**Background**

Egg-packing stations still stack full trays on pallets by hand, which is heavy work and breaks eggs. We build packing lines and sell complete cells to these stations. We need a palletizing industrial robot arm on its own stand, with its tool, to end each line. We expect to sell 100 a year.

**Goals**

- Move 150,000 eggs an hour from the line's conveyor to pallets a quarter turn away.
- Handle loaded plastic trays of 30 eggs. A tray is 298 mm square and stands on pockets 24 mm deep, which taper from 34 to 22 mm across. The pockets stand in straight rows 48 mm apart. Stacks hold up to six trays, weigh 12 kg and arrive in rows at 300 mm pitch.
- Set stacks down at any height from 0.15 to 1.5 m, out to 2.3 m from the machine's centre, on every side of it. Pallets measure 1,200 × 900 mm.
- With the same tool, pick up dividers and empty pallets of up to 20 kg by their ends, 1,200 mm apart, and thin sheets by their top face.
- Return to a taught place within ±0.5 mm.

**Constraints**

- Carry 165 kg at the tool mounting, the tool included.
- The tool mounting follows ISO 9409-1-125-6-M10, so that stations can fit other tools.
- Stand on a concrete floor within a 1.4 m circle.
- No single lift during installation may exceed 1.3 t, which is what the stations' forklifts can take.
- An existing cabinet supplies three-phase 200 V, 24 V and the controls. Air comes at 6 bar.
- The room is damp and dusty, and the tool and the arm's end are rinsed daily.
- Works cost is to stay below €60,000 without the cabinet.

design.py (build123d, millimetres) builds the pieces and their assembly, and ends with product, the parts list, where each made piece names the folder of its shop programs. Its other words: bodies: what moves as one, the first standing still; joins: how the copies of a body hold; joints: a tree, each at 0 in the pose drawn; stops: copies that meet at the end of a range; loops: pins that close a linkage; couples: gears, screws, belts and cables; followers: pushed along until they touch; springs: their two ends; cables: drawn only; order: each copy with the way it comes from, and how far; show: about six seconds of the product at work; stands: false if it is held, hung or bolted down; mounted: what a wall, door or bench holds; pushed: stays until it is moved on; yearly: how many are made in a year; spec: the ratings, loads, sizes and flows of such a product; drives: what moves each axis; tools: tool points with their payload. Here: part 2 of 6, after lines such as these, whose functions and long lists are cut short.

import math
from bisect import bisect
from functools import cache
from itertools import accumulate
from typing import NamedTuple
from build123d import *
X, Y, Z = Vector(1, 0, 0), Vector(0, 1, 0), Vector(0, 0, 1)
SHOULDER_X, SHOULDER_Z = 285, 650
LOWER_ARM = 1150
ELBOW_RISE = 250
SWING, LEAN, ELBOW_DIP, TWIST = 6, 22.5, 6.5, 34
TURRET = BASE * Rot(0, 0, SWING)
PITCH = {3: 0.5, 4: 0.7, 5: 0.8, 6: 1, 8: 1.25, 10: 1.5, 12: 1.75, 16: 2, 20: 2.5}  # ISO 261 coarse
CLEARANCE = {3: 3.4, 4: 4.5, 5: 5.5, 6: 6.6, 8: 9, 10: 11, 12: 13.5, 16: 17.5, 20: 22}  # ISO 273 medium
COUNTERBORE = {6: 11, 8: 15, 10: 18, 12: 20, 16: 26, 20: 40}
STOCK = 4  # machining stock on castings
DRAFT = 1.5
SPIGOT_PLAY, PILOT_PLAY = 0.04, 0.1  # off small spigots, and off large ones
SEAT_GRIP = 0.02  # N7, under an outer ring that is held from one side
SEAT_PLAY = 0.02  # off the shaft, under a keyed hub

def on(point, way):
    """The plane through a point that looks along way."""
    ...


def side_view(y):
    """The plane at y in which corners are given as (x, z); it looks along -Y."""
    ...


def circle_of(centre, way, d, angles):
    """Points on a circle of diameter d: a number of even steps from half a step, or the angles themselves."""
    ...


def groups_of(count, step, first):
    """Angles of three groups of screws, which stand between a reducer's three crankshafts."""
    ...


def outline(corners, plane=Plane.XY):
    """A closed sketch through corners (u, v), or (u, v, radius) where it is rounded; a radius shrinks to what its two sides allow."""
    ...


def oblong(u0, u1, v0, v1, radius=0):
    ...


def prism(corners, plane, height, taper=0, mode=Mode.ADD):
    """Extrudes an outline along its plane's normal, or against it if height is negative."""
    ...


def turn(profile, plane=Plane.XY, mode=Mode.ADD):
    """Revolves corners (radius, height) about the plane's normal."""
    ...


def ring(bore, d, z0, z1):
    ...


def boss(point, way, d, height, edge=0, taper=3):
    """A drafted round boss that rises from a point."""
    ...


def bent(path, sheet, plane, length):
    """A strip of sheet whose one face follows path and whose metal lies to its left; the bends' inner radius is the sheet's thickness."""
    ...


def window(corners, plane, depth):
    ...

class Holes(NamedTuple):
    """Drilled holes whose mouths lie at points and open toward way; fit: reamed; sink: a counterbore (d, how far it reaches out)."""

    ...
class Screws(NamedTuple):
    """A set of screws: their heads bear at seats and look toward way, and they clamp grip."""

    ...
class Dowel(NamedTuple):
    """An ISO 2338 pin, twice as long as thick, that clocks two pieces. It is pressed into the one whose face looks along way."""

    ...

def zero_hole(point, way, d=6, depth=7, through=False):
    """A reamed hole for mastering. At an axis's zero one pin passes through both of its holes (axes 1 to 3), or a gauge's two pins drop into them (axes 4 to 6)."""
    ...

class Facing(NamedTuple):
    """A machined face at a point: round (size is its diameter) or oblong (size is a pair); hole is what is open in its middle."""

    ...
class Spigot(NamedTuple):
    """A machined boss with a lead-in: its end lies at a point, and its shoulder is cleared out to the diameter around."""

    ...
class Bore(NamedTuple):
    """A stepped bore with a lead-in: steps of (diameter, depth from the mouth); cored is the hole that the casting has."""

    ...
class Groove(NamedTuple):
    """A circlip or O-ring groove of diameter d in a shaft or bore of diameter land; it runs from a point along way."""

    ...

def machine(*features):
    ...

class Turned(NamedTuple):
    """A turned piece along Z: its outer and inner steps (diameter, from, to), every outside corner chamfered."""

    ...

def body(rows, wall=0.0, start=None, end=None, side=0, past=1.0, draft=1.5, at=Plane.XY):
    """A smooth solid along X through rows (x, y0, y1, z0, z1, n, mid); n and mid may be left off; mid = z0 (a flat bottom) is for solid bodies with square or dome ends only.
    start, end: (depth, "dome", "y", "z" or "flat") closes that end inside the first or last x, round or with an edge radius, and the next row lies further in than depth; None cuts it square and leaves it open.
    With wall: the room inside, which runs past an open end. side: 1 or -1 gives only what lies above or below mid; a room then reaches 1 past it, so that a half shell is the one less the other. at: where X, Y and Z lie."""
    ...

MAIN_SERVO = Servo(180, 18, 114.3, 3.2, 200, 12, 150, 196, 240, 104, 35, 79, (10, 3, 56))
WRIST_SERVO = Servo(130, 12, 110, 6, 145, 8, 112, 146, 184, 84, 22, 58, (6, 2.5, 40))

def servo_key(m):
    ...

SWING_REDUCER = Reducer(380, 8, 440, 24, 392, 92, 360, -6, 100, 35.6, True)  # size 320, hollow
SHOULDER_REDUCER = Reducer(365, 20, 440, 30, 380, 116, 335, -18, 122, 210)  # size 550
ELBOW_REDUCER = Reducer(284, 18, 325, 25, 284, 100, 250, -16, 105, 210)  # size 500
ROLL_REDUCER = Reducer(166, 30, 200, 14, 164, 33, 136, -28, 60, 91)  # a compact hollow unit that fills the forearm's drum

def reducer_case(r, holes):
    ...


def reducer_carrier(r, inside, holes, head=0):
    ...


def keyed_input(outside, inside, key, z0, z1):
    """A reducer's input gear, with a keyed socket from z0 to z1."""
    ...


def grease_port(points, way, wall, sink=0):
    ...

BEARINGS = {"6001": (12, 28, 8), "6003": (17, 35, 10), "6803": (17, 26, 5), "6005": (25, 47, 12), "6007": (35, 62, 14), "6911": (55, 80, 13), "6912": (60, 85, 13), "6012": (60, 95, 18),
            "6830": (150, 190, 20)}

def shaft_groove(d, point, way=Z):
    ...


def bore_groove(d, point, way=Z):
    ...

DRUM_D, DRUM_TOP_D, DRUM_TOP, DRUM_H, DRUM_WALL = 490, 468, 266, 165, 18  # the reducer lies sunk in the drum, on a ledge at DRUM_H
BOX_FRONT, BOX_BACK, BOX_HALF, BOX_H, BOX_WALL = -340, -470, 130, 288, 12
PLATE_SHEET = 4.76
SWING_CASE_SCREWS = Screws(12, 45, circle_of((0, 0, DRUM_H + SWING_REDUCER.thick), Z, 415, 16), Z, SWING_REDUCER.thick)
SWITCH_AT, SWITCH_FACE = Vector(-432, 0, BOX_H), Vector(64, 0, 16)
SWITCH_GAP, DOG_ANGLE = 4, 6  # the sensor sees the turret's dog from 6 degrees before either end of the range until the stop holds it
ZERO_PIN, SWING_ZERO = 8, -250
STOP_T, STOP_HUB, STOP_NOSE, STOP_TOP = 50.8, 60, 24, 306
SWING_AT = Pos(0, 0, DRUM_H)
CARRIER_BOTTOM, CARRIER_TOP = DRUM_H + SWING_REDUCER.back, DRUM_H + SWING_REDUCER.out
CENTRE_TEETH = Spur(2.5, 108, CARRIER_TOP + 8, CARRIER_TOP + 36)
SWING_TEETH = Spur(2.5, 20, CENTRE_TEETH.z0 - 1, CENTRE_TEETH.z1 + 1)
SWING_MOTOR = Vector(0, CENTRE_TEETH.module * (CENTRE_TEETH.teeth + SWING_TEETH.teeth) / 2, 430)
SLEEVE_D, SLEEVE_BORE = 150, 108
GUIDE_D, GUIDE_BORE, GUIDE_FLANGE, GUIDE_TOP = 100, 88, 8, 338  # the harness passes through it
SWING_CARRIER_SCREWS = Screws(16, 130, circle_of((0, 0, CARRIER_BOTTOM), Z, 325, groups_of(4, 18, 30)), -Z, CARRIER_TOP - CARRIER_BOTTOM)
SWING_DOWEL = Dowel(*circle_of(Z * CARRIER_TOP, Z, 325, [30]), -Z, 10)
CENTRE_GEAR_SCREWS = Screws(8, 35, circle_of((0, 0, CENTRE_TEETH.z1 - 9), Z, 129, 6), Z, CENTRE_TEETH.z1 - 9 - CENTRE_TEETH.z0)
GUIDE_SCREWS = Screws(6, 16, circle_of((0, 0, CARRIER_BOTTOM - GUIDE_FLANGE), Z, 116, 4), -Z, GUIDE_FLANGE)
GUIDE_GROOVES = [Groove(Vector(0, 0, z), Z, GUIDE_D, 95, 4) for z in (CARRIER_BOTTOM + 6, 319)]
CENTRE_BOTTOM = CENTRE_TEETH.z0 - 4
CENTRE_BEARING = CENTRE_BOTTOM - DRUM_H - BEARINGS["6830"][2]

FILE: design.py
CENTRE_BLANK = Turned([(SLEEVE_D + 12, CENTRE_BOTTOM, CENTRE_TEETH.z0), (CENTRE_TEETH.tip, CENTRE_TEETH.z0, CENTRE_TEETH.z1)],
                      [(SLEEVE_D + SEAT_PLAY, CENTRE_BOTTOM, CENTRE_TEETH.z0), (SLEEVE_BORE, CENTRE_TEETH.z0, CENTRE_TEETH.z1)])
GUIDE_BLANK = Turned([(130, CARRIER_BOTTOM - GUIDE_FLANGE, CARRIER_BOTTOM), (GUIDE_D - PILOT_PLAY, CARRIER_BOTTOM, GUIDE_TOP)],
                     [(GUIDE_BORE + 0.9, CARRIER_BOTTOM - GUIDE_FLANGE, GUIDE_TOP)], 1)
LEADS = {"harness": (14, -18, 32), "air": (32, 8, 10), "power 1": (-26, -14, 14), "encoder 1": (-26, 0, 8), "power 2": (-10, 24, 14), "encoder 2": (6, 28, 8)}  # x, y and diameter in the guide tube
GROMMET_DEEP, GROMMET_RIM = 20, 4
SHAFT_END = SWING_MOTOR.Z - MAIN_SERVO.shaft_l
PINION_SCREW = Screws(12, 40, [Vector(0, 0, SHAFT_END - 20)], -Z, 20)
(JOURNAL_D, JOURNAL_SEAT, JOURNAL_L), JOURNAL = BEARINGS["6012"], SWING_TEETH.z1 + 28
JOURNAL_TOP = JOURNAL + JOURNAL_L
JOURNAL_GROOVE = shaft_groove(JOURNAL_D, Z * JOURNAL, -Z)
SWING_PINION_BLANK = Turned([(SWING_TEETH.tip, SWING_TEETH.z0, SWING_TEETH.z1), (42, SWING_TEETH.z1, JOURNAL - 5), (JOURNAL_D, JOURNAL - 5, JOURNAL_TOP), (66, JOURNAL_TOP, SHAFT_END + 54)],
                            [(20, SWING_TEETH.z0, SHAFT_END - 20), (13.5, SHAFT_END - 20, SHAFT_END), (MAIN_SERVO.shaft + SEAT_PLAY, SHAFT_END, SHAFT_END + 54)])
CHIP_ROOM = Groove(Z * SHAFT_END, Z, MAIN_SERVO.shaft, 43, 5)


def make_swing_reducer_case():
    return reducer_case(SWING_REDUCER, SWING_CASE_SCREWS.clear().within(SWING_AT))


def make_swing_reducer_carrier():
    r = SWING_REDUCER
    return reducer_carrier(r, [(GUIDE_D, r.back, 10), (180, 10, CENTRE_BEARING), (BEARINGS["6830"][1] - SEAT_GRIP, CENTRE_BEARING, r.out)],
                           [holes.within(SWING_AT) for holes in (SWING_CARRIER_SCREWS.clear(), GUIDE_SCREWS.tapped(), SWING_DOWEL.mate)])


def make_swing_reducer_input():
    with BuildPart() as sleeve:
        Turned([(SLEEVE_D + 12, 11, CENTRE_BEARING), (SLEEVE_D, CENTRE_BEARING, CENTRE_TEETH.z0 - DRUM_H)], [(SLEEVE_BORE, 11, CENTRE_TEETH.z0 - DRUM_H)]).build()
        machine(CENTRE_GEAR_SCREWS.tapped().within(SWING_AT))
    return sleeve.part


def make_centre_gear():
    with BuildPart() as gear:
        CENTRE_BLANK.build()
        machine(CENTRE_TEETH, CENTRE_GEAR_SCREWS.clear(sink=10))
    return gear.part


def make_swing_pinion():
    with BuildPart() as pinion:
        SWING_PINION_BLANK.build()
        machine(SWING_TEETH, CHIP_ROOM, JOURNAL_GROOVE)
        servo_key(MAIN_SERVO).broach(*SWING_PINION_BLANK.inside[-1][1:])
    return pinion.part


def make_guide_tube():
    with BuildPart() as tube:
        GUIDE_BLANK.build()
        machine(*GUIDE_GROOVES, GUIDE_SCREWS.clear(beyond=0))
    return tube.part


def make_grommet():
    """It grips the leads where they leave the guide tube, and keeps dirt out."""
    with BuildPart() as grommet:
        Turned([(GUIDE_BLANK.inside[0][0] + 0.6, -GROMMET_DEEP, 0), (GUIDE_D, 0, GROMMET_RIM)], edge=1.5).build()
        machine(*(Holes([Vector(x, y, GROMMET_RIM)], Z, d, GROMMET_RIM + GROMMET_DEEP, through=True) for x, y, d in LEADS.values()))
    return grommet.part


# ---------------------------------------------------------------- turret
TABLE_D, TABLE_Z0, TABLE_Z1, HUB_D, HUB_TOP = 530, 275, 303, 440, 332
GEAR_ROOM_D, GEAR_ROOM_TOP = 290, 310
SHOULDER = Vector(SHOULDER_X, 0, SHOULDER_Z)
RING_D, RING_T, CUP_SEAT, CUP_RIM = 450, 36, 100, 190
TURRET_WALL, CUP_FLOOR = 14, 32  # the motor's screws stay blind in the floor
TRUNNION = Vector(-310, -260, 625)
LUG_GAP, LUG_T = 334, 42
TRUNNION_D, TRUNNION_SEAT, TRUNNION_FLANGE_T = 50, 62, 12
DOG_R = -SWITCH_AT.X - SWITCH_FACE.X - SWITCH_GAP
TOP_LUG, TOP_LUG_T = Vector(62, 2, 256), 32  # from the shoulder's axis
SHOULDER_ZERO = Vector(32, 0, 240)
BUFFER_D, BUFFER_STUD = 50, 28
BUFFER_Y, BUFFER_DROP, BUFFER_BLOCK, BUFFER_H = -147, 262, 64, 30  # the buffers stand under the shoulder
UPRIGHT_AT = Plane((0, 0, 0), x_dir=Z, z_dir=Y)  # rows are (z, x0, x1, y0, y1, fullness, parting)
UPRIGHT_ROWS = [(296, 78, 248, -66, 140, 3.5, 40), (350, 84, 275, -42, 138, 3.5, 40), (415, 122, 350, -2, 132, 3.5, 40), (490, 122, 418, -2, 127, 3.5, 40), (600, 124, 440, -2, 108, 3, 40)]
UPRIGHT_WALL, UPRIGHT_PRINT = 28, 50  # the balancer's pull twists the upright, so its wall is thick and its core's hole small
CRADLE_ROWS = [(-392, -468, -52, 368, 450, 6), (-330, -470, -50, 338, 452, 6), (-255, -470, -48, 298, 450, 6), (-185, -432, -48, 280, 444, 6), (-120, -335, -48, 280, 424, 5), (-60, -245, -52, 280, 384, 4), (0, -180, -58, 280, 324, 4)]
CRADLE_COVE = [(250, 326, 20), (600, 376)]  # the cradle's belly rises from the table, clear of the stop and the sensor
LUG_WALL, LUG_HEEL, TIE_X, TIE_FOOT, TIE_TOP = 28, (-380, 404, 12), 60, 320, 400  # the inner lug runs on as a wall, which bends round the guide tube and ties it to the upright
LUG_OUTLINES = [[LUG_HEEL, (-200, TIE_FOOT), (TIE_X, TIE_FOOT), (TIE_X, TIE_TOP), (-45, TIE_TOP, 120)], [LUG_HEEL, (-228, 385), (-228, 410)]]
BUFFER_ARM, STOP_SWEEP = 80, (282, STOP_TOP + 4)  # the buffers' arm is relieved outside this radius and under this height, to pass the stop
DOG_UNDER, DOG_PAD = 286, oblong(222, 270, -18, 18, 8)

SWING_MOTOR_SCREWS = MAIN_SERVO.screws(SWING_MOTOR, Z, 40)
SHOULDER_MOTOR = SHOULDER + Y * CUP_SEAT
SHOULDER_MOTOR_SCREWS = MAIN_SERVO.screws(SHOULDER_MOTOR, Y, 35)
SHOULDER_CASE_SCREWS = Screws(12, 45, circle_of(SHOULDER + Y * (RING_T - 13), Y, 408, 20), Y, RING_T - 13)
TRUNNION_FACES = [(TRUNNION + Y * j * (LUG_GAP / 2 + LUG_T), Y * j) for j in (1, -1)]
TRUNNION_SCREWS = [Screws(10, 30, circle_of(at + way * TRUNNION_FLANGE_T, way, 84, 4), way, TRUNNION_FLANGE_T) for at, way in TRUNNION_FACES]
BUFFER_SEATS = [on(SHOULDER + Vector(i * BUFFER_BLOCK / 2, BUFFER_Y, -BUFFER_DROP), X * i) for i in (1, -1)]
BUFFER_HOLE = Holes([BUFFER_SEATS[0].origin], X, 10, BUFFER_BLOCK, PITCH[10], through=True)
CRADLE_FLOOR = HUB_TOP + 2
CRADLE_DRAIN = Holes([Vector(-14, -195, CRADLE_FLOOR + 5.5)], X, 10, 77, through=True)
TURRET_EYE = Holes([SHOULDER + TOP_LUG + Y * TOP_LUG_T / 2], Z, 16, 28, PITCH[16])  # for a DIN 580 eyebolt
JOURNAL_BORE = Bore(Vector(0, SWING_MOTOR.Y, JOURNAL_TOP + 6), Z, [(JOURNAL_SEAT, JOURNAL_L + 9)], JOURNAL_SEAT - 2 * STOCK)  # bored with the motor's pilot; its lead-in is cast
TURRET_PORTS = [grease_port([(-105, 40, HUB_TOP - 2), (40, -115, HUB_TOP - 2)], Z, HUB_TOP - GEAR_ROOM_TOP, 4), grease_port([SHOULDER_MOTOR + way * 112 for way in (Z, X)], Y, CUP_FLOOR + 2)]  # inlet and outlet
CAST_FEET = [Vector(x, SWING_MOTOR.Y + 93, SWING_MOTOR.Z - 24) for x in (-52, 52)]  # the casting stands on them while it is bored, then they are milled off
TURRET_CUTS = [Facing(Vector(0, 0, CARRIER_TOP - 5), -Z, 410, GEAR_ROOM_D),
               Bore(Vector(0, 0, CARRIER_TOP - 5), -Z, [(SWING_REDUCER.carrier, 5)], GEAR_ROOM_D),
               Bore(Vector(0, 0, GEAR_ROOM_TOP), -Z, [(GUIDE_D, HUB_TOP - GEAR_ROOM_TOP + 1)], GUIDE_D - 2 * STOCK),
               SWING_CARRIER_SCREWS.tapped(), SWING_DOWEL.seat,
               Facing(SWING_MOTOR, Z, (188, 188), 100), Bore(SWING_MOTOR, Z, [(MAIN_SERVO.pilot, 6)], 100), SWING_MOTOR_SCREWS.tapped(),
               Facing(SHOULDER, -Y, RING_D + 8, 330), Bore(SHOULDER, -Y, [(SHOULDER_REDUCER.pilot, 23)], 330),
               Facing(SHOULDER_MOTOR, Y, 260, 90), Bore(SHOULDER_MOTOR, Y, [(MAIN_SERVO.pilot, 6)], 90), SHOULDER_MOTOR_SCREWS.tapped(),
               SHOULDER_CASE_SCREWS.clear(sink=112), *TURRET_PORTS, *(Facing(p, Y, 30, stock=14) for p in CAST_FEET),
               zero_hole((SWING_ZERO, 0, TABLE_Z0 + 1), -Z, ZERO_PIN, TABLE_Z1 - TABLE_Z0 + 2, True), zero_hole(SHOULDER + SHOULDER_ZERO + Y * TOP_LUG.Y, -Y, ZERO_PIN, TOP_LUG_T, True)]
LUG_CUTS = [[Facing(at, way, 124), Bore(at, way, [(TRUNNION_SEAT, LUG_T + 2)]), screws.tapped()] for (at, way), screws in zip(TRUNNION_FACES, TRUNNION_SCREWS)]


def under_cradle(wall):
    """Takes away what lies outside the cradle's cove, or less than a wall inside it."""
    (r0, z0, cove), (r1, z1) = CRADLE_COVE
    turn([(r0 - wall, DRUM_H), (r1, DRUM_H), (r1, z1 + wall), (r0 - wall, z0 + wall, cove + wall)], mode=Mode.SUBTRACT)


@cache
def turret_body():
    """The turret's outside, with its stock."""
    shoulder, low, post = on(SHOULDER, Y), CARRIER_TOP - 5 - STOCK, SHOULDER_Z - BUFFER_DROP + BUFFER_D / 2 + 5
    with BuildPart() as cradle:
        add(body(CRADLE_ROWS, start=(14, "flat")))
        under_cradle(0)
    with BuildPart() as buffers:
        prism([(130, TABLE_Z0 + 12), (240, TABLE_Z0 + 12), (SHOULDER_X + BUFFER_BLOCK / 2, 326, 20), (SHOULDER_X + BUFFER_BLOCK / 2, post, 5),
               (SHOULDER_X - BUFFER_BLOCK / 2, post, 5), (SHOULDER_X - BUFFER_BLOCK / 2, 348, 12), (130, HUB_TOP - 4)], side_view(BUFFER_Y - BUFFER_D / 2 - 1), -BUFFER_ARM)
        turn([(STOP_SWEEP[0], TABLE_Z0), (400, TABLE_Z0), (400, STOP_SWEEP[1]), (*STOP_SWEEP, 6)], mode=Mode.SUBTRACT)
    with BuildPart() as turret:
        turn([(0, low), (198, low), (201, TABLE_Z0), (TABLE_D / 2, TABLE_Z0 + 2, 4), (TABLE_D / 2, TABLE_Z1, 6), (HUB_D / 2 + 4, TABLE_Z1 + 3, 8), (HUB_D / 2, HUB_TOP, 10), (0, HUB_TOP)])
        prism(oblong(-92, 92, SWING_MOTOR.Y - 92, SWING_MOTOR.Y + 92, 28), Plane.XY.offset(SWING_MOTOR.Z + STOCK), TABLE_Z1 - 5 - SWING_MOTOR.Z - STOCK, -1)
        for p in CAST_FEET:
            boss(p - Y * 4, Y, 24, TABLE_D / 2 + 4 - p.Y)
        add(body(UPRIGHT_ROWS, at=UPRIGHT_AT))
        turn([(0, -STOCK), (RING_D / 2, -STOCK), (RING_D / 2 - 1, RING_T, 5), (176, RING_T), (175, 105, 30), (166, 128, 30), (158, CUP_RIM, 7), (0, CUP_RIM)], shoulder)
        turn([(0, CUP_SEAT + STOCK), (136, CUP_SEAT + STOCK, 5), (142, CUP_RIM + 1), (0, CUP_RIM + 1)], shoulder, Mode.SUBTRACT)
        lugs = Plane(Pos(SHOULDER) * side_view(TOP_LUG.Y).location)
        prism([(0, 216), (100, 196), (TOP_LUG.X + 30, TOP_LUG.Z, 10), (TOP_LUG.X - 46, TOP_LUG.Z, 10)], lugs, -TOP_LUG_T)  # lug for the eyebolt and the zero pin
        prism([(205, -62), (188, -104), (222, -112, 6), (234, -82, 6)], lugs, -TOP_LUG_T, 2)  # pointer for the shoulder's lean
        dog = Plane(Rot(0, 0, -DOG_ANGLE) * side_view(0).location)
        revolve(outline([(235, DOG_UNDER), (334, DOG_UNDER), (340, BOX_H + 5), (DOG_R, BOX_H + 5, 2), (DOG_R, TABLE_Z1 + 16, 5), (215, HUB_TOP - 4)], dog), Axis.Z, 2 * DOG_ANGLE)
        prism(DOG_PAD, Plane.XY.offset(TABLE_Z1 + 12), 24, 5)
        add([buffers.part, cradle.part])
        for (at, way), foot in zip(TRUNNION_FACES, LUG_OUTLINES):
            prism([*foot, (TRUNNION.X + 56, TRUNNION.Z + 70, 62), (LUG_HEEL[0], TRUNNION.Z + 70, 62)], side_view(TRUNNION.Y + way.Y * LUG_GAP / 2), -way.Y * LUG_WALL)
            boss(at - way * 16, way, 114, 16 + STOCK)
        side, corner = TRUNNION.Y + LUG_GAP / 2, TIE_X + 40
        bent([(TIE_X, side), (corner, side), (corner + 66, 20)], LUG_WALL, Plane.XY.offset(TIE_FOOT), TIE_TOP - TIE_FOOT)
    return turret.part


@cache
def turret_rooms():
    """The cores of the two grease rooms, the upright and the balancer's cradle."""
    shoulder = on(SHOULDER, Y)
    with BuildPart() as gears:
        turn([(0, CARRIER_TOP - 50), (GEAR_ROOM_D / 2, CARRIER_TOP - 50), (GEAR_ROOM_D / 2, GEAR_ROOM_TOP, 4), (GUIDE_D / 2 - STOCK, GEAR_ROOM_TOP), (GUIDE_D / 2 - STOCK, HUB_TOP + 30), (0, HUB_TOP + 30)])
        seat, ledge = JOURNAL_BORE.cored / 2, JOURNAL_BORE.at.Z
        turn([(0, CARRIER_TOP + 5), (32, CARRIER_TOP + 5), (34, JOURNAL - 14), (seat, JOURNAL - 8), (seat, ledge - 8), (seat + 8, ledge), (76, ledge, 10),
              (76, SWING_MOTOR.Z - 36, 10), (50, SWING_MOTOR.Z - 22), (50, SWING_MOTOR.Z + 40), (0, SWING_MOTOR.Z + 40)], on((0, SWING_MOTOR.Y, 0), Z))
    with BuildPart() as reducer:
        turn([(0, -50), (165, -50), (165, 24), (154, CUP_SEAT - CUP_FLOOR, 20), (45, CUP_SEAT - CUP_FLOOR), (45, CUP_SEAT + 40), (0, CUP_SEAT + 40)], shoulder)
    with BuildPart() as upright:
        add(body([(HUB_TOP + 4, 83, 266, -48, 139, 3.5, 40), *UPRIGHT_ROWS[1:-1]], UPRIGHT_WALL, past=0, at=UPRIGHT_AT))
        turn([(0, -60), (RING_D / 2 - 4, -60), (RING_D / 2 - 4, RING_T - 2), (174, RING_T - 1), (172, 150), (0, 150)], shoulder, Mode.SUBTRACT)
        turn(ring(0, UPRIGHT_PRINT, 0, 125), on((200, 40, HUB_TOP + 2 + UPRIGHT_PRINT / 2), -Y))  # the core's way out
    with BuildPart() as cradle:
        add(body(CRADLE_ROWS[:-1], TURRET_WALL, past=0))
        prism(oblong(-372, -90, TRUNNION.Y - LUG_GAP / 2 + 2, TRUNNION.Y + LUG_GAP / 2 - 2, 20), Plane.XY.offset(CRADLE_FLOOR), 200, mode=Mode.INTERSECT)
        under_cradle(TURRET_WALL)
        for y in (-330, -180):
            turn(ring(0, 60, 0, 90), on((-325, y, 400), Z))  # the core's ways out
    return [gears.part, reducer.part, upright.part, cradle.part]


def make_turret():
    with BuildPart() as turret:
        add(turret_body())
        add(turret_rooms(), mode=Mode.SUBTRACT)
        machine(*TURRET_CUTS, *LUG_CUTS[0], *LUG_CUTS[1], JOURNAL_BORE, BUFFER_HOLE, TURRET_EYE, CRADLE_DRAIN)
    return turret.part


def make_buffer():
    with BuildPart() as buffer:
        turn([(0, -BUFFER_STUD), (4.4, -BUFFER_STUD), (5, 0.6 - BUFFER_STUD), (5, 0), (BUFFER_D / 2, 0), (BUFFER_D / 2, BUFFER_H, 4), (0, BUFFER_H)])
    return buffer.part


# ---------------------------------------------------------------- axes 2 and 3: reducers
SHOULDER_AT = on(SHOULDER, -Y).location  # in the turret
ELBOW_FACE = -75
ELBOW_AT = on((0, ELBOW_FACE, 0), -Y).location  # in the elbow housing
FOOT_FACE, HEAD_FACE = -SHOULDER_REDUCER.out, ELBOW_FACE - ELBOW_REDUCER.out  # where the lower arm meets the carriers
FOOT_CARRIER_AT = on((0, 0, 0), -Y).location  # in the lower arm
HEAD_CARRIER_AT = Pos(0, 0, LOWER_ARM) * ELBOW_AT
HEAD_FLOOR = HEAD_FACE - 28
SHOULDER_CARRIER_SCREWS = Screws(16, 150, circle_of((0, 1, 0), Y, 285, groups_of(4, 18, 0)), Y, 1 - FOOT_FACE)
ELBOW_CARRIER_SCREWS = Screws(12, 50, circle_of((0, HEAD_FLOOR, LOWER_ARM), -Y, 205, groups_of(6, 15, 90)), -Y, HEAD_FACE - HEAD_FLOOR)
ELBOW_CASE_SCREWS = Screws(10, 45, circle_of((0, ELBOW_FACE - ELBOW_REDUCER.thick, 0), -Y, 304, 24), -Y, ELBOW_REDUCER.thick)
SHOULDER_DOWEL = Dowel(*circle_of(Y * FOOT_FACE, Y, 285, [0]), Y, 10)
ELBOW_DOWEL = Dowel(*circle_of((0, HEAD_FACE, LOWER_ARM), Y, 205, [90]), Y, 10)
INPUT_SCREW = PINION_SCREW._replace(seats=[Z * (-MAIN_SERVO.shaft_l - PINION_SCREW.grip)])  # on the motor's shaft


def main_input(motor, end):
    """The input gear of a main reducer, whose motor's flange lies at z = motor."""
    mouth, floor = motor + 10, motor + MAIN_SERVO.shaft_l
    inside = [(MAIN_SERVO.shaft, mouth, floor), (CLEARANCE[12], floor, floor + INPUT_SCREW.grip), (COUNTERBORE[12], floor + INPUT_SCREW.grip, end)]
    return keyed_input([(58, mouth, floor + 6), (40, floor + 6, end)], inside, servo_key(MAIN_SERVO), mouth, floor)


def make_shoulder_reducer_case():
    return reducer_case(SHOULDER_REDUCER, SHOULDER_CASE_SCREWS.tapped(SHOULDER_REDUCER.thick).within(SHOULDER_AT))


def make_shoulder_reducer_carrier():
    r = SHOULDER_REDUCER
    return reducer_carrier(r, [(60, r.back, -12), (42, -12, r.out)], [holes.within(FOOT_CARRIER_AT) for holes in (SHOULDER_CARRIER_SCREWS.clear(sink=20), SHOULDER_DOWEL.mate)])


def make_shoulder_reducer_input():
    return main_input(-CUP_SEAT, SHOULDER_REDUCER.out - 12)


def make_elbow_reducer_case():
    return reducer_case(ELBOW_REDUCER, ELBOW_CASE_SCREWS.clear(beyond=0).within(ELBOW_AT))


def make_elbow_reducer_carrier():
    r = ELBOW_REDUCER
    return reducer_carrier(r, [(60, r.back, 13), (42, 13, r.out)], [holes.within(HEAD_CARRIER_AT) for holes in (ELBOW_CARRIER_SCREWS.tapped(), ELBOW_DOWEL.mate)])


def make_elbow_reducer_input():
    return main_input(ELBOW_FACE, ELBOW_REDUCER.out - 12)


# ---------------------------------------------------------------- lower arm
ARM_PARTING, ARM_WALL = -245, 12
ARM_ROWS = [(z, x0, x1, y0, y1, n, ARM_PARTING) for z, x0, x1, y0, y1, n in (
    (-125, -125, 125, -385, -132, 6), (60, -125, 130, -385, -130, 6), (150, -122, 140, -385, -128, 6), (330, -108, 145, -375, -128, 5), (560, -112, 125, -350, -142, 5),
    (780, -115, 108, -327, -169, 5), (960, -122, 122, -306, -182, 5), (1075, -140, 140, -284, -184, 5))]
ARM_ROOM = (222, 985)
FOOT_HUB_D, FOOT_HUB_RIM, FORK_GAP, FORK_ARCH = 380, FOOT_FACE + 4, (-170, -335), 205
GAP_OUTLINE = [(-310, -200), (310, -200), (310, FORK_ARCH - 85), (0, FORK_ARCH + 8, 330), (-310, FORK_ARCH - 85)]
FORK_ROOT = 60  # the inner cheek carries the whole arm, and runs into the arch with this radius
HEAD_HUB_D, HEAD_HUB_RIM, HEAD_HUB_BACK, HEAD_RECESS = 320, HEAD_FACE + 3, -288, 262
ARM_PIN, ARM_PIN_D, ARM_PIN_FACE, ARM_PIN_END = Vector(-150, 0, 0), 50, -385, -134  # the balancer pulls here
PIN_HEAD_T = 10
ARM_PIN_SCREWS = Screws(8, 25, circle_of(ARM_PIN + Y * (ARM_PIN_FACE - PIN_HEAD_T), -Y, 72, [0, 120, 240]), -Y, PIN_HEAD_T)
STOP_LEANS = (78, -62)  # the lugs meet the buffers 2 degrees past the range
CLIP_SEATS = [Vector(-10, y, z) for z, y in ((330, -383), (610, -353), (880, -324))]
HARNESS_D, CLIP_OFFSET = LEADS["harness"][2], 28  # the sleeved bundle, and its distance from a clip's screw
ARM_CLIP_SCREWS = Screws(6, 16, [p - Y * 3 for p in CLIP_SEATS], -Y, 3)
ARM_PORT = grease_port([(0, HEAD_FLOOR + 4, LOWER_ARM)], -Y, 24, 4)
ARM_PAD, ELBOW_ZERO = -118, 182  # the elbow's zero pin lies so far below its axis
ARM_ZEROS = [zero_hole(point, Y, ZERO_PIN, 12) for point in (SHOULDER_ZERO + Y * ARM_PAD, (0, HEAD_HUB_RIM + STOCK, LOWER_ARM - ELBOW_ZERO))]
ARM_CUTS = [Facing(Y * FOOT_HUB_RIM, Y, FOOT_HUB_D + 8, 230), Bore(Y * FOOT_HUB_RIM, Y, [(SHOULDER_REDUCER.carrier, 4)], 230), SHOULDER_CARRIER_SCREWS.tapped(),
            Facing(Vector(0, HEAD_HUB_RIM, LOWER_ARM), Y, HEAD_HUB_D + 8, 160), Bore(Vector(0, HEAD_HUB_RIM, LOWER_ARM), Y, [(ELBOW_REDUCER.carrier, 3)], 160),
            Facing(Vector(0, HEAD_FLOOR, LOWER_ARM), -Y, 240, 160), ELBOW_CARRIER_SCREWS.clear(),
            Facing(ARM_PIN + Y * ARM_PIN_FACE, -Y, 104), Bore(ARM_PIN + Y * ARM_PIN_FACE, -Y, [(ARM_PIN_D, FORK_GAP[1] + 1 - ARM_PIN_FACE)]), ARM_PIN_SCREWS.tapped(),
            Bore(ARM_PIN + Y * FOOT_HUB_RIM, Y, [(ARM_PIN_D, FOOT_HUB_RIM + 1 - FORK_GAP[0])]),
            *(Facing(p, -Y, 44) for p in CLIP_SEATS), ARM_CLIP_SCREWS.tapped(), ARM_PORT, SHOULDER_DOWEL.seat, ELBOW_DOWEL.seat, *ARM_ZEROS]


@cache
def arm_body():
    """The lower arm as the pattern shapes it, with its stock."""
    head, half, tip = on((0, 0, LOWER_ARM), Y), BUFFER_BLOCK / 2 + BUFFER_H, -BUFFER_DROP - BUFFER_D / 2
    with BuildPart() as arm:
        add(body(ARM_ROWS, start=(124, "z"), at=UPRIGHT_AT))
        turn([(0, FORK_GAP[0]), (FOOT_HUB_D / 2 + 1, FORK_GAP[0]), (FOOT_HUB_D / 2 - 1, FOOT_HUB_RIM + STOCK), (117, FOOT_HUB_RIM + STOCK), (115, FOOT_FACE - 4), (0, FOOT_FACE - 4)], on((0, 0, 0), Y))
        for lean in STOP_LEANS:
            s = math.copysign(1, lean)
            prism([(s * half, -150), (s * half, tip, 4), (s * (half + 18), tip, 20), (s * 168, -82)], Plane(Rot(0, -lean, 0) * side_view(FORK_GAP[0]).location), -46, DRAFT)
        turn([(0, HEAD_HUB_BACK), (HEAD_HUB_D / 2 - 2, HEAD_HUB_BACK, 14), (HEAD_HUB_D / 2, ARM_PARTING), (HEAD_HUB_D / 2 - 2, HEAD_HUB_RIM + STOCK), (82, HEAD_HUB_RIM + STOCK), (80, HEAD_FACE - 3), (0, HEAD_FACE - 3)], head)
        turn([(0, HEAD_HUB_BACK - 30), (HEAD_RECESS / 2 + 5, HEAD_HUB_BACK - 30), (HEAD_RECESS / 2, HEAD_FLOOR - STOCK, 8), (82, HEAD_FLOOR - STOCK), (80, HEAD_FLOOR + 2), (0, HEAD_FLOOR + 2)], head, Mode.SUBTRACT)
        prism([(-84, 224, 6), (104, 224, 6), (104, 318, 30), (10, 348, 160), (-84, 318, 30)], side_view(ARM_PAD - 32), -32, 8)  # pad above the shoulder
        prism(oblong(-80, 74, 640, 810, 12), side_view(-180), -19, 10)  # the flat side ends in a step below the head
        boss(ARM_ZEROS[1].points[0] - Y * 16, Y, 22, 16)
        prism([(-60, -112), (ARM_PIN.X - 54, -42, 54), (ARM_PIN.X - 54, 42, 54), (-90, 150)], side_view(FORK_GAP[1]), FORK_GAP[1] - ARM_PIN_FACE - 6, 3)
        boss(ARM_PIN + Y * (ARM_PIN_FACE + 12), -Y, 92, 12 + STOCK)
        for p in CLIP_SEATS:
            boss(p + Y * 22, -Y, 34, 22 + STOCK)
    return arm.part


@cache
def arm_rooms():
    """The cores of the fork's gap and of the arm's inside."""
    with BuildPart() as gap:
        prism(GAP_OUTLINE, side_view(FORK_GAP[0]), FORK_GAP[0] - FORK_GAP[1])
        fillet(gap.faces().sort_by(Axis.Y)[-1].edges().sort_by(Axis.Z)[-3:], FORK_ROOT)
    with BuildPart() as inside:
        rows = [(ARM_ROOM[0] - 20, -118, 142, -383, -128, 5.7, ARM_PARTING), *ARM_ROWS[3:-2], (ARM_ROOM[1] + 14, -126, 126, -300, -183, 5, ARM_PARTING)]
        add(body(rows, ARM_WALL, (30, "flat"), (24, "flat"), at=UPRIGHT_AT))
        turn(ring(0, 96, FORK_ARCH - 30, ARM_ROOM[0] + 20), on((10, ARM_PARTING - 8, 0), Z))
        turn(ring(0, 60, 0, 110), on((-5, ARM_PARTING + 20, 735), Y))
        for z in (470, 750):
            turn(ring(0, 76, 0, 150), on((5, ARM_PARTING - 10, z), -Y))  # the core's prints
    return [gap.part.fuse(inside.part)]


def make_lower_arm():
    with BuildPart() as arm:
        add(arm_body())
        add(arm_rooms(), mode=Mode.SUBTRACT)
        machine(*ARM_CUTS)
    return arm.part


@cache
def make_p_clip(d, offset):
    """The screw passes through the origin; the bundle runs along Y."""
    with BuildPart() as clip:
        turn(ring(d, d + 6, -7.5, 7.5), on((-offset, 0, d / 2 + 3), Y))
        prism([(-offset, -7.5), (8, -7.5, 6), (8, 7.5, 6), (-offset, 7.5)], Plane.XY, 3)
        machine(Holes([Z * 3], Z, 6.4, 3, through=True))
    return clip.part


# ---------------------------------------------------------------- balancer; its pieces lie along Z, from the trunnions toward the pin
BALANCER_PIN = (Pos(SHOULDER) * Rot(0, LEAN, 0) * Pos(ARM_PIN + Y * TRUNNION.Y)).position  # in the turret
REACH = (BALANCER_PIN - TRUNNION).length
BALANCER = TURRET * Plane(TRUNNION, x_dir=Y, z_dir=BALANCER_PIN - TRUNNION).location
CAN_D, CAN_WALL, CAN_BACK, CAN_SEAT, CAN_NOSE, CAN_FLANGE = 260, 10, -245, 225, 296, 278
CAN_GUIDE, CAN_BOSS, CAN_LUG = CAN_SEAT - 24, LUG_GAP / 2 - 7, 156
BUSH_L, BUSH_FLANGE, CAN_PLAY = 30, 2.5, 0.3  # the bushes' flanges run against the pins' shoulders, clear of the cast lugs
SPRING_FITTED, SPRING_FREE = 425, 520
SPRINGS = {"outer": (29, 230, 6.5), "inner": (21, 160, 9)}  # wire, outer diameter, active coils; with ground ends they are solid at 247 and 231, and are 299 long at the buffer
PISTON_FACE, PISTON_T = CAN_SEAT - SPRING_FITTED, 22
ROD_D, ROD_THREAD, ROD_BUSH = 38.1, (30, 2), (42, 38)
EYE_D, EYE_W, EYE_NECK, EYE_BUSH = 90, 50.8, 90, 55
CAP_T, CAP_BOSS = 14, CAN_BACK - 45
JACK_THREAD = Holes([Z * CAP_BOSS], -Z, 20, 28, 1.5, through=True)  # in place of its plug, a jack screw pushes the rod out until the arm's pin goes in or comes free
JAM_NUT = (30, 46, 15)  # thread, across flats, height
CAP_SCREWS = Screws(8, 25, circle_of((0, 0, CAN_BACK - CAP_T + 3), Z, 259, 8), -Z, CAP_T - 3)
CAN_CUTS = [Facing(Z * CAN_BACK, -Z, CAN_FLANGE + 6, CAN_D - 2 * CAN_WALL), CAP_SCREWS.tapped(),
            Facing(Z * CAN_NOSE, Z, 96), Bore(Z * CAN_NOSE, Z, [(ROD_BUSH[0], CAN_NOSE - CAN_GUIDE + 1)], ROD_BUSH[0] - 2 * STOCK),
            *(cut for way in (X, -X) for cut in (Facing(way * CAN_BOSS, way, 100), Bore(way * CAN_BOSS, way, [(EYE_BUSH, BUSH_L + 1)])))]
CAN_EYE = Holes([Y * CAN_LUG], Y, 12, 21, PITCH[12])  # for a DIN 580 eyebolt
CAP_CUTS = [Facing(Z * CAN_BACK, Z, CAN_FLANGE + 6, 220), CAP_SCREWS.clear(sink=5), Facing(Z * CAP_BOSS, -Z, 60), JACK_THREAD]
ROD_BACK, ROD_SHOULDER, ROD_FRONT = PISTON_FACE - PISTON_T - 18, REACH - EYE_NECK - JAM_NUT[2] - 10, REACH - EYE_NECK + 42
ROD_BLANK = Turned([(ROD_THREAD[0], ROD_BACK, PISTON_FACE + 8), (27, PISTON_FACE + 8, PISTON_FACE + 14), (ROD_D, PISTON_FACE + 14, ROD_SHOULDER),
                    (27, ROD_SHOULDER, ROD_SHOULDER + 6), (ROD_THREAD[0], ROD_SHOULDER + 6, ROD_FRONT)], edge=1.5)
ROD_FLATS = [Facing(way * 16 + Z * (ROD_SHOULDER - 15), way, (ROD_D, 20)) for way in (X, -X)]  # a spanner holds the rod while its nuts are locked
PISTON_BLANK = Turned([(234, PISTON_FACE - PISTON_T, PISTON_FACE), (116, PISTON_FACE, PISTON_FACE + 14)], edge=1)
PISTON_THREAD = Holes([Z * (PISTON_FACE + 14)], Z, ROD_THREAD[0], PISTON_T + 14, ROD_THREAD[1], through=True)
EYE_THREAD = Holes([Z * -EYE_NECK], -Z, ROD_THREAD[0], 46, ROD_THREAD[1])
EYE_OUTLINE = [(-28, -EYE_NECK - 2), (28, -EYE_NECK - 2), (EYE_D / 2, -16, 60), (EYE_D / 2, EYE_D / 2, EYE_D / 2), (-EYE_D / 2, EYE_D / 2, EYE_D / 2), (-EYE_D / 2, -16, 60)]
EYE_CUTS = [Bore(X * EYE_W / 2, X, [(EYE_BUSH, EYE_W + 0.5)]), Facing(Z * -EYE_NECK, -Z, (60, 64), stock=2), EYE_THREAD]
PIN_SHOULDER = CAN_BOSS + BUSH_FLANGE + CAN_PLAY - LUG_GAP / 2 - LUG_T
TRUNNION_PIN_BLANK = Turned([(TRUNNION_D - SPIGOT_PLAY, PIN_SHOULDER - BUSH_L - 2, PIN_SHOULDER), (TRUNNION_SEAT - SPIGOT_PLAY, PIN_SHOULDER, 0), (104, 0, TRUNNION_FLANGE_T)], edge=1)
TRUNNION_PIN_HOLES = TRUNNION_SCREWS[0].clear(beyond=0).within(on(*TRUNNION_FACES[0]).location)
ARM_PIN_AT = on(ARM_PIN + Y * ARM_PIN_FACE, -Y).location
ARM_PIN_BLANK = Turned([(ARM_PIN_D - SPIGOT_PLAY, ARM_PIN_FACE - ARM_PIN_END, 0), (88, 0, PIN_HEAD_T)], edge=1)
ARM_PIN_HOLES = ARM_PIN_SCREWS.clear(beyond=0).within(ARM_PIN_AT)

def can_body():
    r = CAN_D / 2
    with BuildPart() as can:
        turn([(0, CAN_BACK - STOCK), (CAN_FLANGE / 2, CAN_BACK - STOCK), (CAN_FLANGE / 2 - 1, CAN_BACK + 26, 4), (r, CAN_BACK + 34, 8), (r, -52, 6), (r + 7, -44, 6), (r + 7, 44, 6), (r, 52, 6),
              (r, CAN_SEAT + 14, 18), (46, CAN_SEAT + 42, 12), (43, CAN_NOSE + STOCK), (0, CAN_NOSE + STOCK)])
        for way in (X, -X):
            boss(way * (r - 20), way, 88, CAN_BOSS + STOCK - r + 20)
            prism([(way.X * (r - 2), -6), (way.X * (r + 4), -3, 2), (way.X * (r + 4), 3, 2), (way.X * (r - 2), 6)], Plane.XY, CAN_SEAT)  # rib along the parting
        boss(Y * (r - 4), Y, 32, CAN_LUG - r + 4, 2, 8)
    return can.part


def can_room():
    r, nose = CAN_D / 2 - CAN_WALL, ROD_BUSH[0] / 2 - STOCK
    with BuildPart() as room:
        turn([(0, CAN_BACK - 150), (r, CAN_BACK - 150), (r, CAN_SEAT, 5), (57, CAN_SEAT), (50, CAN_GUIDE, 6), (nose, CAN_GUIDE), (nose, CAN_NOSE + 50), (0, CAN_NOSE + 50)])
    return room.part


def make_balancer_can():
    with BuildPart() as can:
        add(can_body())
        add(can_room(), mode=Mode.SUBTRACT)
        machine(*CAN_CUTS, CAN_EYE)
    return can.part


def cap_body():
    rim = CAN_BACK + STOCK
    with BuildPart() as cap:
        turn([(0, CAP_BOSS + JACK_THREAD.depth), (92, CAP_BOSS + JACK_THREAD.depth, 20), (110, rim), (CAN_FLANGE / 2, rim), (CAN_FLANGE / 2 - 1, CAN_BACK - CAP_T, 3), (118, CAN_BACK - CAP_T - 1, 5), (100, CAN_BACK - 33, 24),
              (25, CAN_BACK - 33, 4), (24, CAP_BOSS - STOCK), (0, CAP_BOSS - STOCK)])
    return cap.part


def make_balancer_cap():
    with BuildPart() as cap:
        add(cap_body())
        machine(*CAP_CUTS)
    return cap.part


def make_balancer_rod():
    with BuildPart() as rod:
        ROD_BLANK.build()
        machine(*ROD_FLATS)
    return rod.part


def make_balancer_piston():
    with BuildPart() as piston:
        PISTON_BLANK.build()
        machine(PISTON_THREAD)
    return piston.part


def eye_blank():
    with BuildPart() as blank:
        prism(EYE_OUTLINE, on(X * -EYE_W / 2, X), EYE_W)
    return blank.part


def make_rod_eye():
    with BuildPart() as eye:
        add(eye_blank())
        machine(*EYE_CUTS)
    return eye.part


def spring(wire, outer, coils):
    with BuildPart() as coil:
        turn(ring(outer - 2 * wire, outer, 0, SPRING_FITTED))
    return coil.part


def make_outer_spring():
    return spring(*SPRINGS["outer"])


def make_inner_spring():
    return spring(*SPRINGS["inner"])


def make_trunnion_pin():
    with BuildPart() as pin:
        TRUNNION_PIN_BLANK.build()
        machine(TRUNNION_PIN_HOLES)
    return pin.part


def make_arm_pin():
    with BuildPart() as pin:
        ARM_PIN_BLANK.build()
        machine(ARM_PIN_HOLES)
    return pin.part


def make_trunnion_bush():
    with BuildPart() as bush:
        Turned([(EYE_BUSH, -BUSH_L, 0), (72, 0, BUSH_FLANGE)], [(TRUNNION_D + 0.02, -BUSH_L, BUSH_FLANGE)], 0.4).build()
    return bush.part


# ---------------------------------------------------------------- elbow housing and forearm
LINE = Vector(0, 0, ELBOW_RISE)
ALONG = on(LINE, X).location  # the shafts lie along their own Z, which is the forearm's X; their keys look left
COVER_BACK, COVER_FRONT, GEAR_ROOM_FRONT, BULKHEAD_FRONT, ELBOW_FRONT = 90, 110, 184, 216, 330
MOTOR_RADIUS, MOTOR_ANGLES = 90, {"roll": 180, "bend": 60, "twist": -60}
WRIST_MOTORS = dict(zip(MOTOR_ANGLES, circle_of(LINE + X * COVER_BACK, X, 2 * MOTOR_RADIUS, MOTOR_ANGLES.values())))
GEARBOX_REAR = [(130, 147, 24), (-30, 147, 30), (-161, 72, 24), (-161, -76, 24), (-22, -76, 6), (-22, -147, 26), (130, -147, 24)]  # (y, z) from the forearm's line
GEARBOX_FRONT = [(116, 84, 70), (-20, 134, 100), (-116, 56, 70), (-116, -44, 50), (-78, -96, 50), (-10, -126, 70), (116, -84, 70)]
GEARBOX_WALL = 11
ELBOW_DRUM_D, ELBOW_DRUM_TOP, ELBOW_CUP = 336, -28, (252, 280, 125)
GUSSET = [(20, -130), (100, -92, 60), (152, -18, 200), (306, 140), (306, 190), (120, 190), (120, 92), (20, 92)]
GUSSET_SIDES = (-66, 118)
FOREARM_FLANGE_D, FOREARM_FLANGE_T, FOREARM_PILOT = 226, 20, 170
FOREARM_WASHER = (13, 24, 2.5)  # ISO 7089, 300 HV
FOREARM_END, FOREARM_DRUM, FOREARM_WALL = 960, 815, 10
DRUM_WEB, DRUM_BEARING = (878, 912), 897  # a wall in the drum carries the roll tube's front bearing, and its seal shuts the roll reducer's grease room
DRUM_SEAL = DRUM_WEB[0] + 4
PLATE_Y, TRAY_Y = 136, 108
FLOAT = 1.5  # the inner shafts are located at the wrist, and their rear bearings have this much room to slide

ELBOW_MOTOR_SCREWS = MAIN_SERVO.screws((0, 0, 0), Y, 35)
WRIST_MOTOR_SCREWS = Screws(8, 30, [p for at in WRIST_MOTORS.values() for p in WRIST_SERVO.screws(at, -X, 0).seats], -X, WRIST_SERVO.thick)
COVER_SCREWS = Screws(8, 25, [LINE + Vector(COVER_BACK + 9, y, z) for y, z in ((119, 0), (119, 108), (-36, 130), (-108, 88), (-150, 27), (-150, -27), (-63, -66), (18, -137), (119, -108))], -X, COVER_FRONT - COVER_BACK - 9)
COVER_DOWELS = Holes([LINE + Vector(COVER_FRONT, y, z) for y, z in ((-70, 111), (119, -54))], -X, 8, 12, fit=True)
FOREARM_GRIP, FOREARM_CIRCLE = FOREARM_FLANGE_T + FOREARM_WASHER[2], 200
FOREARM_SCREWS = Screws(12, 45, circle_of(LINE + X * (ELBOW_FRONT + FOREARM_GRIP), X, FOREARM_CIRCLE, 12), X, FOREARM_GRIP)
FOREARM_DOWEL = Dowel(*circle_of(LINE + X * ELBOW_FRONT, X, FOREARM_CIRCLE, [90]), X, 10)
WASHER_FACE = Groove(LINE + X * (ELBOW_FRONT + FOREARM_FLANGE_T + 6), -X, FOREARM_FLANGE_D, FOREARM_CIRCLE - FOREARM_WASHER[1] - 1, 6)
ROLL_AT = on(LINE + X * FOREARM_END, X).location
ROLL_CASE_SCREWS = Screws(8, 30, circle_of(LINE + X * (FOREARM_END + ROLL_REDUCER.thick), X, 184, 12), X, ROLL_REDUCER.thick)
SIDE_PLATE_SCREWS = Screws(6, 16, [Vector(x, PLATE_Y + PLATE_SHEET, z) for x in (205, 285) for z in (250, 325)], Y, PLATE_SHEET)
TRAY_SHEET = 1.9
TRAY_SCREWS = Screws(6, 14, [Vector(x, TRAY_Y + TRAY_SHEET, 278) for x in (445, 610, 775)], Y, TRAY_SHEET)
HOSE_D, HOSE_OFFSET, HOSE_CLIP = 30, 25, Vector(905, TRAY_Y + TRAY_SHEET + 3, 278)
HOSE_CLIP_SCREW = Screws(6, 14, [HOSE_CLIP], Y, 3 + TRAY_SHEET)
HOSE_EYE = HOSE_CLIP + Vector(-HOSE_OFFSET, HOSE_D / 2, 0)
TRAY_SEATS = [Vector(p.X, TRAY_Y, p.Z) for p in (*TRAY_SCREWS.seats, HOSE_CLIP)]
ROLL_BEARING = 190
ROLL_BEARING_GROOVE = bore_groove(80, LINE + X * ROLL_BEARING, -X)
SPLITTER_AT = Vector(204, GUSSET_SIDES[0], 108)  # here the harness parts for the four motors
SPLITTER_SCREWS = Screws(5, 16, [SPLITTER_AT + Vector(0, -6, z) for z in (-40, 40)], -Y, 6)
ELBOW_PORTS = [grease_port([(-110, ELBOW_DRUM_TOP - 2, 55)], Y, 20, 4), grease_port([LINE + Vector(148, 128, z) for z in (0, 80)], Y, 20, 4)]
LIFTING_PAD = Vector(262, 14, ELBOW_RISE + 172)
ELBOW_EYE = Holes([LIFTING_PAD], Z, 16, 28, PITCH[16])  # for a DIN 580 eyebolt
ELBOW_LUG, ELBOW_LUG_T = ELBOW_FACE + 8, 24
ELBOW_CUTS = [Facing(Y * ELBOW_FACE, -Y, ELBOW_DRUM_D + 6, 274), Bore(Y * ELBOW_FACE, -Y, [(ELBOW_REDUCER.pilot, 20)], 274), ELBOW_CASE_SCREWS.tapped(), SPLITTER_SCREWS.tapped()._replace(depth=14),
              Facing(Vector(), Y, ELBOW_CUP[0] - 6, 100), Bore(Vector(), Y, [(MAIN_SERVO.pilot, 6)], 100), ELBOW_MOTOR_SCREWS.tapped(),
              *(Facing(p - Y * PLATE_SHEET, Y, 36) for p in SIDE_PLATE_SCREWS.seats), SIDE_PLATE_SCREWS.tapped(), *ELBOW_PORTS,
              Facing(LINE + Vector(COVER_FRONT, 58, 0), -X, (164, 306), 100, 6), Facing(LINE + Vector(COVER_FRONT, -70, 38), -X, (204, 232), 100), COVER_SCREWS.tapped(), COVER_DOWELS,
              Bore(LINE + X * GEAR_ROOM_FRONT, -X, [(80, ROLL_BEARING + 13 - GEAR_ROOM_FRONT)], 70),
              ROLL_BEARING_GROOVE,
              Facing(LINE + X * ELBOW_FRONT, X, FOREARM_FLANGE_D + 8, 160), Bore(LINE + X * ELBOW_FRONT, X, [(FOREARM_PILOT, 10)], 160), FOREARM_SCREWS.tapped(),
              Bore(LINE + X * BULKHEAD_FRONT, X, [(80, 9)], 70), FOREARM_DOWEL.seat, zero_hole((0, ELBOW_LUG, -ELBOW_ZERO), -Y, ZERO_PIN, ELBOW_LUG_T, True)]
COVER_CUTS = [COVER_SCREWS.clear(sink=10), COVER_DOWELS._replace(way=X), WRIST_MOTOR_SCREWS.tapped(COVER_FRONT - COVER_BACK),
              *(Bore(at, -X, [(WRIST_SERVO.pilot, COVER_FRONT - COVER_BACK + 1)], WRIST_SERVO.pilot - 10) for at in WRIST_MOTORS.values()),
              Bore(LINE + X * COVER_FRONT, X, [(35, 14 + FLOAT), (28, 17)]),
              *(Facing(LINE + Vector(x, -15, 0), way, (300, 304), stock=3) for x, way in ((COVER_BACK, -X), (COVER_FRONT, X)))]
FOREARM_PORTS = [grease_port([LINE + Vector(856, -100, 0)], -Y, 12, 5),  # drains the dry room
                 *(grease_port([LINE + X * (DRUM_WEB[1] + 8) + way * 100], way, 23, 5) for way in (Y, -Y))]  # the roll reducer's inlet and outlet
FOREARM_CUTS = [Spigot(LINE + X * (ELBOW_FRONT - 8), -X, FOREARM_PILOT - PILOT_PLAY, 8, FOREARM_FLANGE_D + 6), FOREARM_SCREWS.below(FOREARM_WASHER[2]).from_behind(), WASHER_FACE, FOREARM_DOWEL.mate,
                Facing(LINE + X * FOREARM_END, X, 214, 158), Bore(LINE + X * FOREARM_END, X, [(ROLL_REDUCER.pilot, 33)], 158), ROLL_CASE_SCREWS.tapped(),
                Bore(LINE + X * DRUM_WEB[1], X, [(80, DRUM_WEB[1] - DRUM_SEAL)], 70), zero_hole(LINE + Vector(FOREARM_END - 12, -103, 0), -Y),
                *(Facing(p, Y, 36) for p in TRAY_SEATS), TRAY_SCREWS.tapped(), HOSE_CLIP_SCREW.tapped(), *FOREARM_PORTS]


def shrunk(corners, wall):
    """An outline drawn in by a wall."""
    spots = [Vector(*c[:2]) for c in corners]
    ways = [(b - a).normalized() for a, b in zip(spots, [*spots[1:], spots[0]])]
    moves = [Z.cross(ways[k - 1] + ways[k]) * wall / (1 + ways[k - 1].dot(ways[k])) for k in range(len(spots))]
    return [(p.X + m.X, p.Y + m.Y, max(c[2] - wall, 4)) for p, m, c in zip(spots, moves, corners)]


def across(x):
    return on(LINE + X * x, X)


@cache
def elbow_body():
    """The elbow housing's outside, with its stock."""
    axis, r, (cup_in, cup_out, cup_rim) = on((0, 0, 0), Y), ELBOW_DRUM_D / 2, ELBOW_CUP
    with BuildPart() as elbow:
        prism(GUSSET, side_view(GUSSET_SIDES[1]), GUSSET_SIDES[1] - GUSSET_SIDES[0])
        fillet([e for e in elbow.faces().sort_by(Axis.Y)[-1].edges() if e.center().Z < 150 and e.center().X > 20 and e.center().X - e.center().Z > 60], 9)
        turn([(0, -40), (cup_out / 2 + 6, -40), (cup_out / 2, cup_rim, 6), (0, cup_rim)], axis)
        window([(-200, -200), (-52, -200), (-52, -118), (104, 60), (104, 200), (-200, 200)], side_view(ELBOW_DRUM_TOP + 2), -200)  # the cup is open behind
        turn(ring(0, cup_in, STOCK, 200), axis, Mode.SUBTRACT)
        turn([(0, ELBOW_FACE - STOCK), (r, ELBOW_FACE - STOCK), (r - 1, ELBOW_DRUM_TOP, 10), (0, ELBOW_DRUM_TOP)], axis)
        prism(oblong(-93, 93, -93, 93, 30), side_view(STOCK), 30)
        prism(GEARBOX_REAR, across(COVER_FRONT - STOCK), GEAR_ROOM_FRONT + 8 - COVER_FRONT + STOCK)
        loft([outline(GEARBOX_REAR, across(GEAR_ROOM_FRONT + 8)).face(), outline(GEARBOX_FRONT, across(ELBOW_FRONT - 26)).face()], ruled=True)
        turn([(0, ELBOW_FRONT - 34), (FOREARM_FLANGE_D / 2, ELBOW_FRONT - 34), (FOREARM_FLANGE_D / 2, ELBOW_FRONT + STOCK), (0, ELBOW_FRONT + STOCK)], across(0))
        prism(oblong(-34, 34, -48, 48, 14), on(LIFTING_PAD - Z * 62, Z), 62, 5)
        prism([(-22, 8 - r), (-12, -ELBOW_ZERO - 12, 10), (12, -ELBOW_ZERO - 12, 10), (22, 8 - r)], side_view(ELBOW_LUG), -ELBOW_LUG_T)  # lug for the zero pin
        for p in SIDE_PLATE_SCREWS.seats:
            boss(Vector(p.X, PLATE_Y - 26, p.Z), Y, 24, 26 + STOCK)
    return elbow.part


@cache
def elbow_rooms():
    """The cores of the reducer's room, and of the gear room with the dry room in front of it."""
    axis, wall = on((0, 0, 0), Y), GEARBOX_WALL
    with BuildPart() as reducer:
        turn([(0, ELBOW_FACE - 40), (137, ELBOW_FACE - 40), (137, -42, 6), (78, -42), (70, -22, 6), (50, -22), (50, 40), (0, 40)], axis)
    with BuildPart() as gears:
        prism([(150, 6, 8), (280, 140), (280, 204), (BULKHEAD_FRONT, 204), (BULKHEAD_FRONT, 92, 8), (126, 92, 8)],
              side_view(GUSSET_SIDES[1] - wall), GUSSET_SIDES[1] - GUSSET_SIDES[0] - 2 * wall)
        turn(ring(0, ELBOW_DRUM_D - 8, -80, ELBOW_DRUM_TOP), axis, Mode.SUBTRACT)
        turn(ring(0, ELBOW_CUP[1], -80, 130), axis, Mode.SUBTRACT)
        share = (BULKHEAD_FRONT - GEAR_ROOM_FRONT - 8) / (ELBOW_FRONT - 34 - GEAR_ROOM_FRONT)
        middle = [tuple(u + share * (v - u) for u, v in zip(a, b)) for a, b in zip(GEARBOX_REAR, GEARBOX_FRONT)]
        loft([outline(shrunk(middle, wall + 1), across(BULKHEAD_FRONT)).face(), outline(shrunk(GEARBOX_FRONT, wall), across(ELBOW_FRONT - 36)).face()], ruled=True)
        turn([(0, GEAR_ROOM_FRONT - 10), (35, GEAR_ROOM_FRONT - 10), (35, BULKHEAD_FRONT + 10), (80, BULKHEAD_FRONT + 10), (80, ELBOW_FRONT + 40), (0, ELBOW_FRONT + 40)], across(0))
        prism(shrunk(GEARBOX_REAR, 22), across(COVER_FRONT - 40), GEAR_ROOM_FRONT - COVER_FRONT + 40)
        turn(ring(0, 122, COVER_FRONT - 40, GEAR_ROOM_FRONT), across(0))
        for at in WRIST_MOTORS.values():
            boss(at + X * (GEAR_ROOM_FRONT - COVER_BACK - 1), X, 26, 13, 4, 20)  # room for the pinions' screws
    return [reducer.part, gears.part]


def make_elbow_housing():
    with BuildPart() as elbow:
        add(elbow_body())
        add(elbow_rooms(), mode=Mode.SUBTRACT)
        machine(*ELBOW_CUTS, ELBOW_EYE)
    return elbow.part


def cover_body():
    with BuildPart() as cover:
        prism(GEARBOX_REAR, across(COVER_FRONT + 3), COVER_BACK - COVER_FRONT - 6, DRAFT)
        for at in WRIST_MOTORS.values():
            turn([(0, -4), (WRIST_SERVO.pilot / 2 - 4, -4), (WRIST_SERVO.pilot / 2 - 5, 24), (0, 24)], on(at, X), Mode.SUBTRACT)
    return cover.part


def make_gear_cover():
    with BuildPart() as cover:
        add(cover_body())
        machine(*COVER_CUTS)
    return cover.part


def forearm_body():
    root, flange = ELBOW_FRONT - STOCK, ELBOW_FRONT + FOREARM_FLANGE_T + 3
    with BuildPart() as forearm:
        turn([(0, root - 8), (FOREARM_PILOT / 2 + STOCK, root - 8), (FOREARM_PILOT / 2 + STOCK + 1, root), (FOREARM_FLANGE_D / 2, root), (FOREARM_FLANGE_D / 2, flange), (84, flange, 3), (82, flange + 40, 60),
              (78, FOREARM_DRUM - 22, 30), (103, FOREARM_DRUM + 6, 22), (103, FOREARM_END + STOCK), (0, FOREARM_END + STOCK)], across(0))
        for p in TRAY_SEATS:
            boss(p - Y * 48, Y, 24, 48 + STOCK)
    return forearm.part
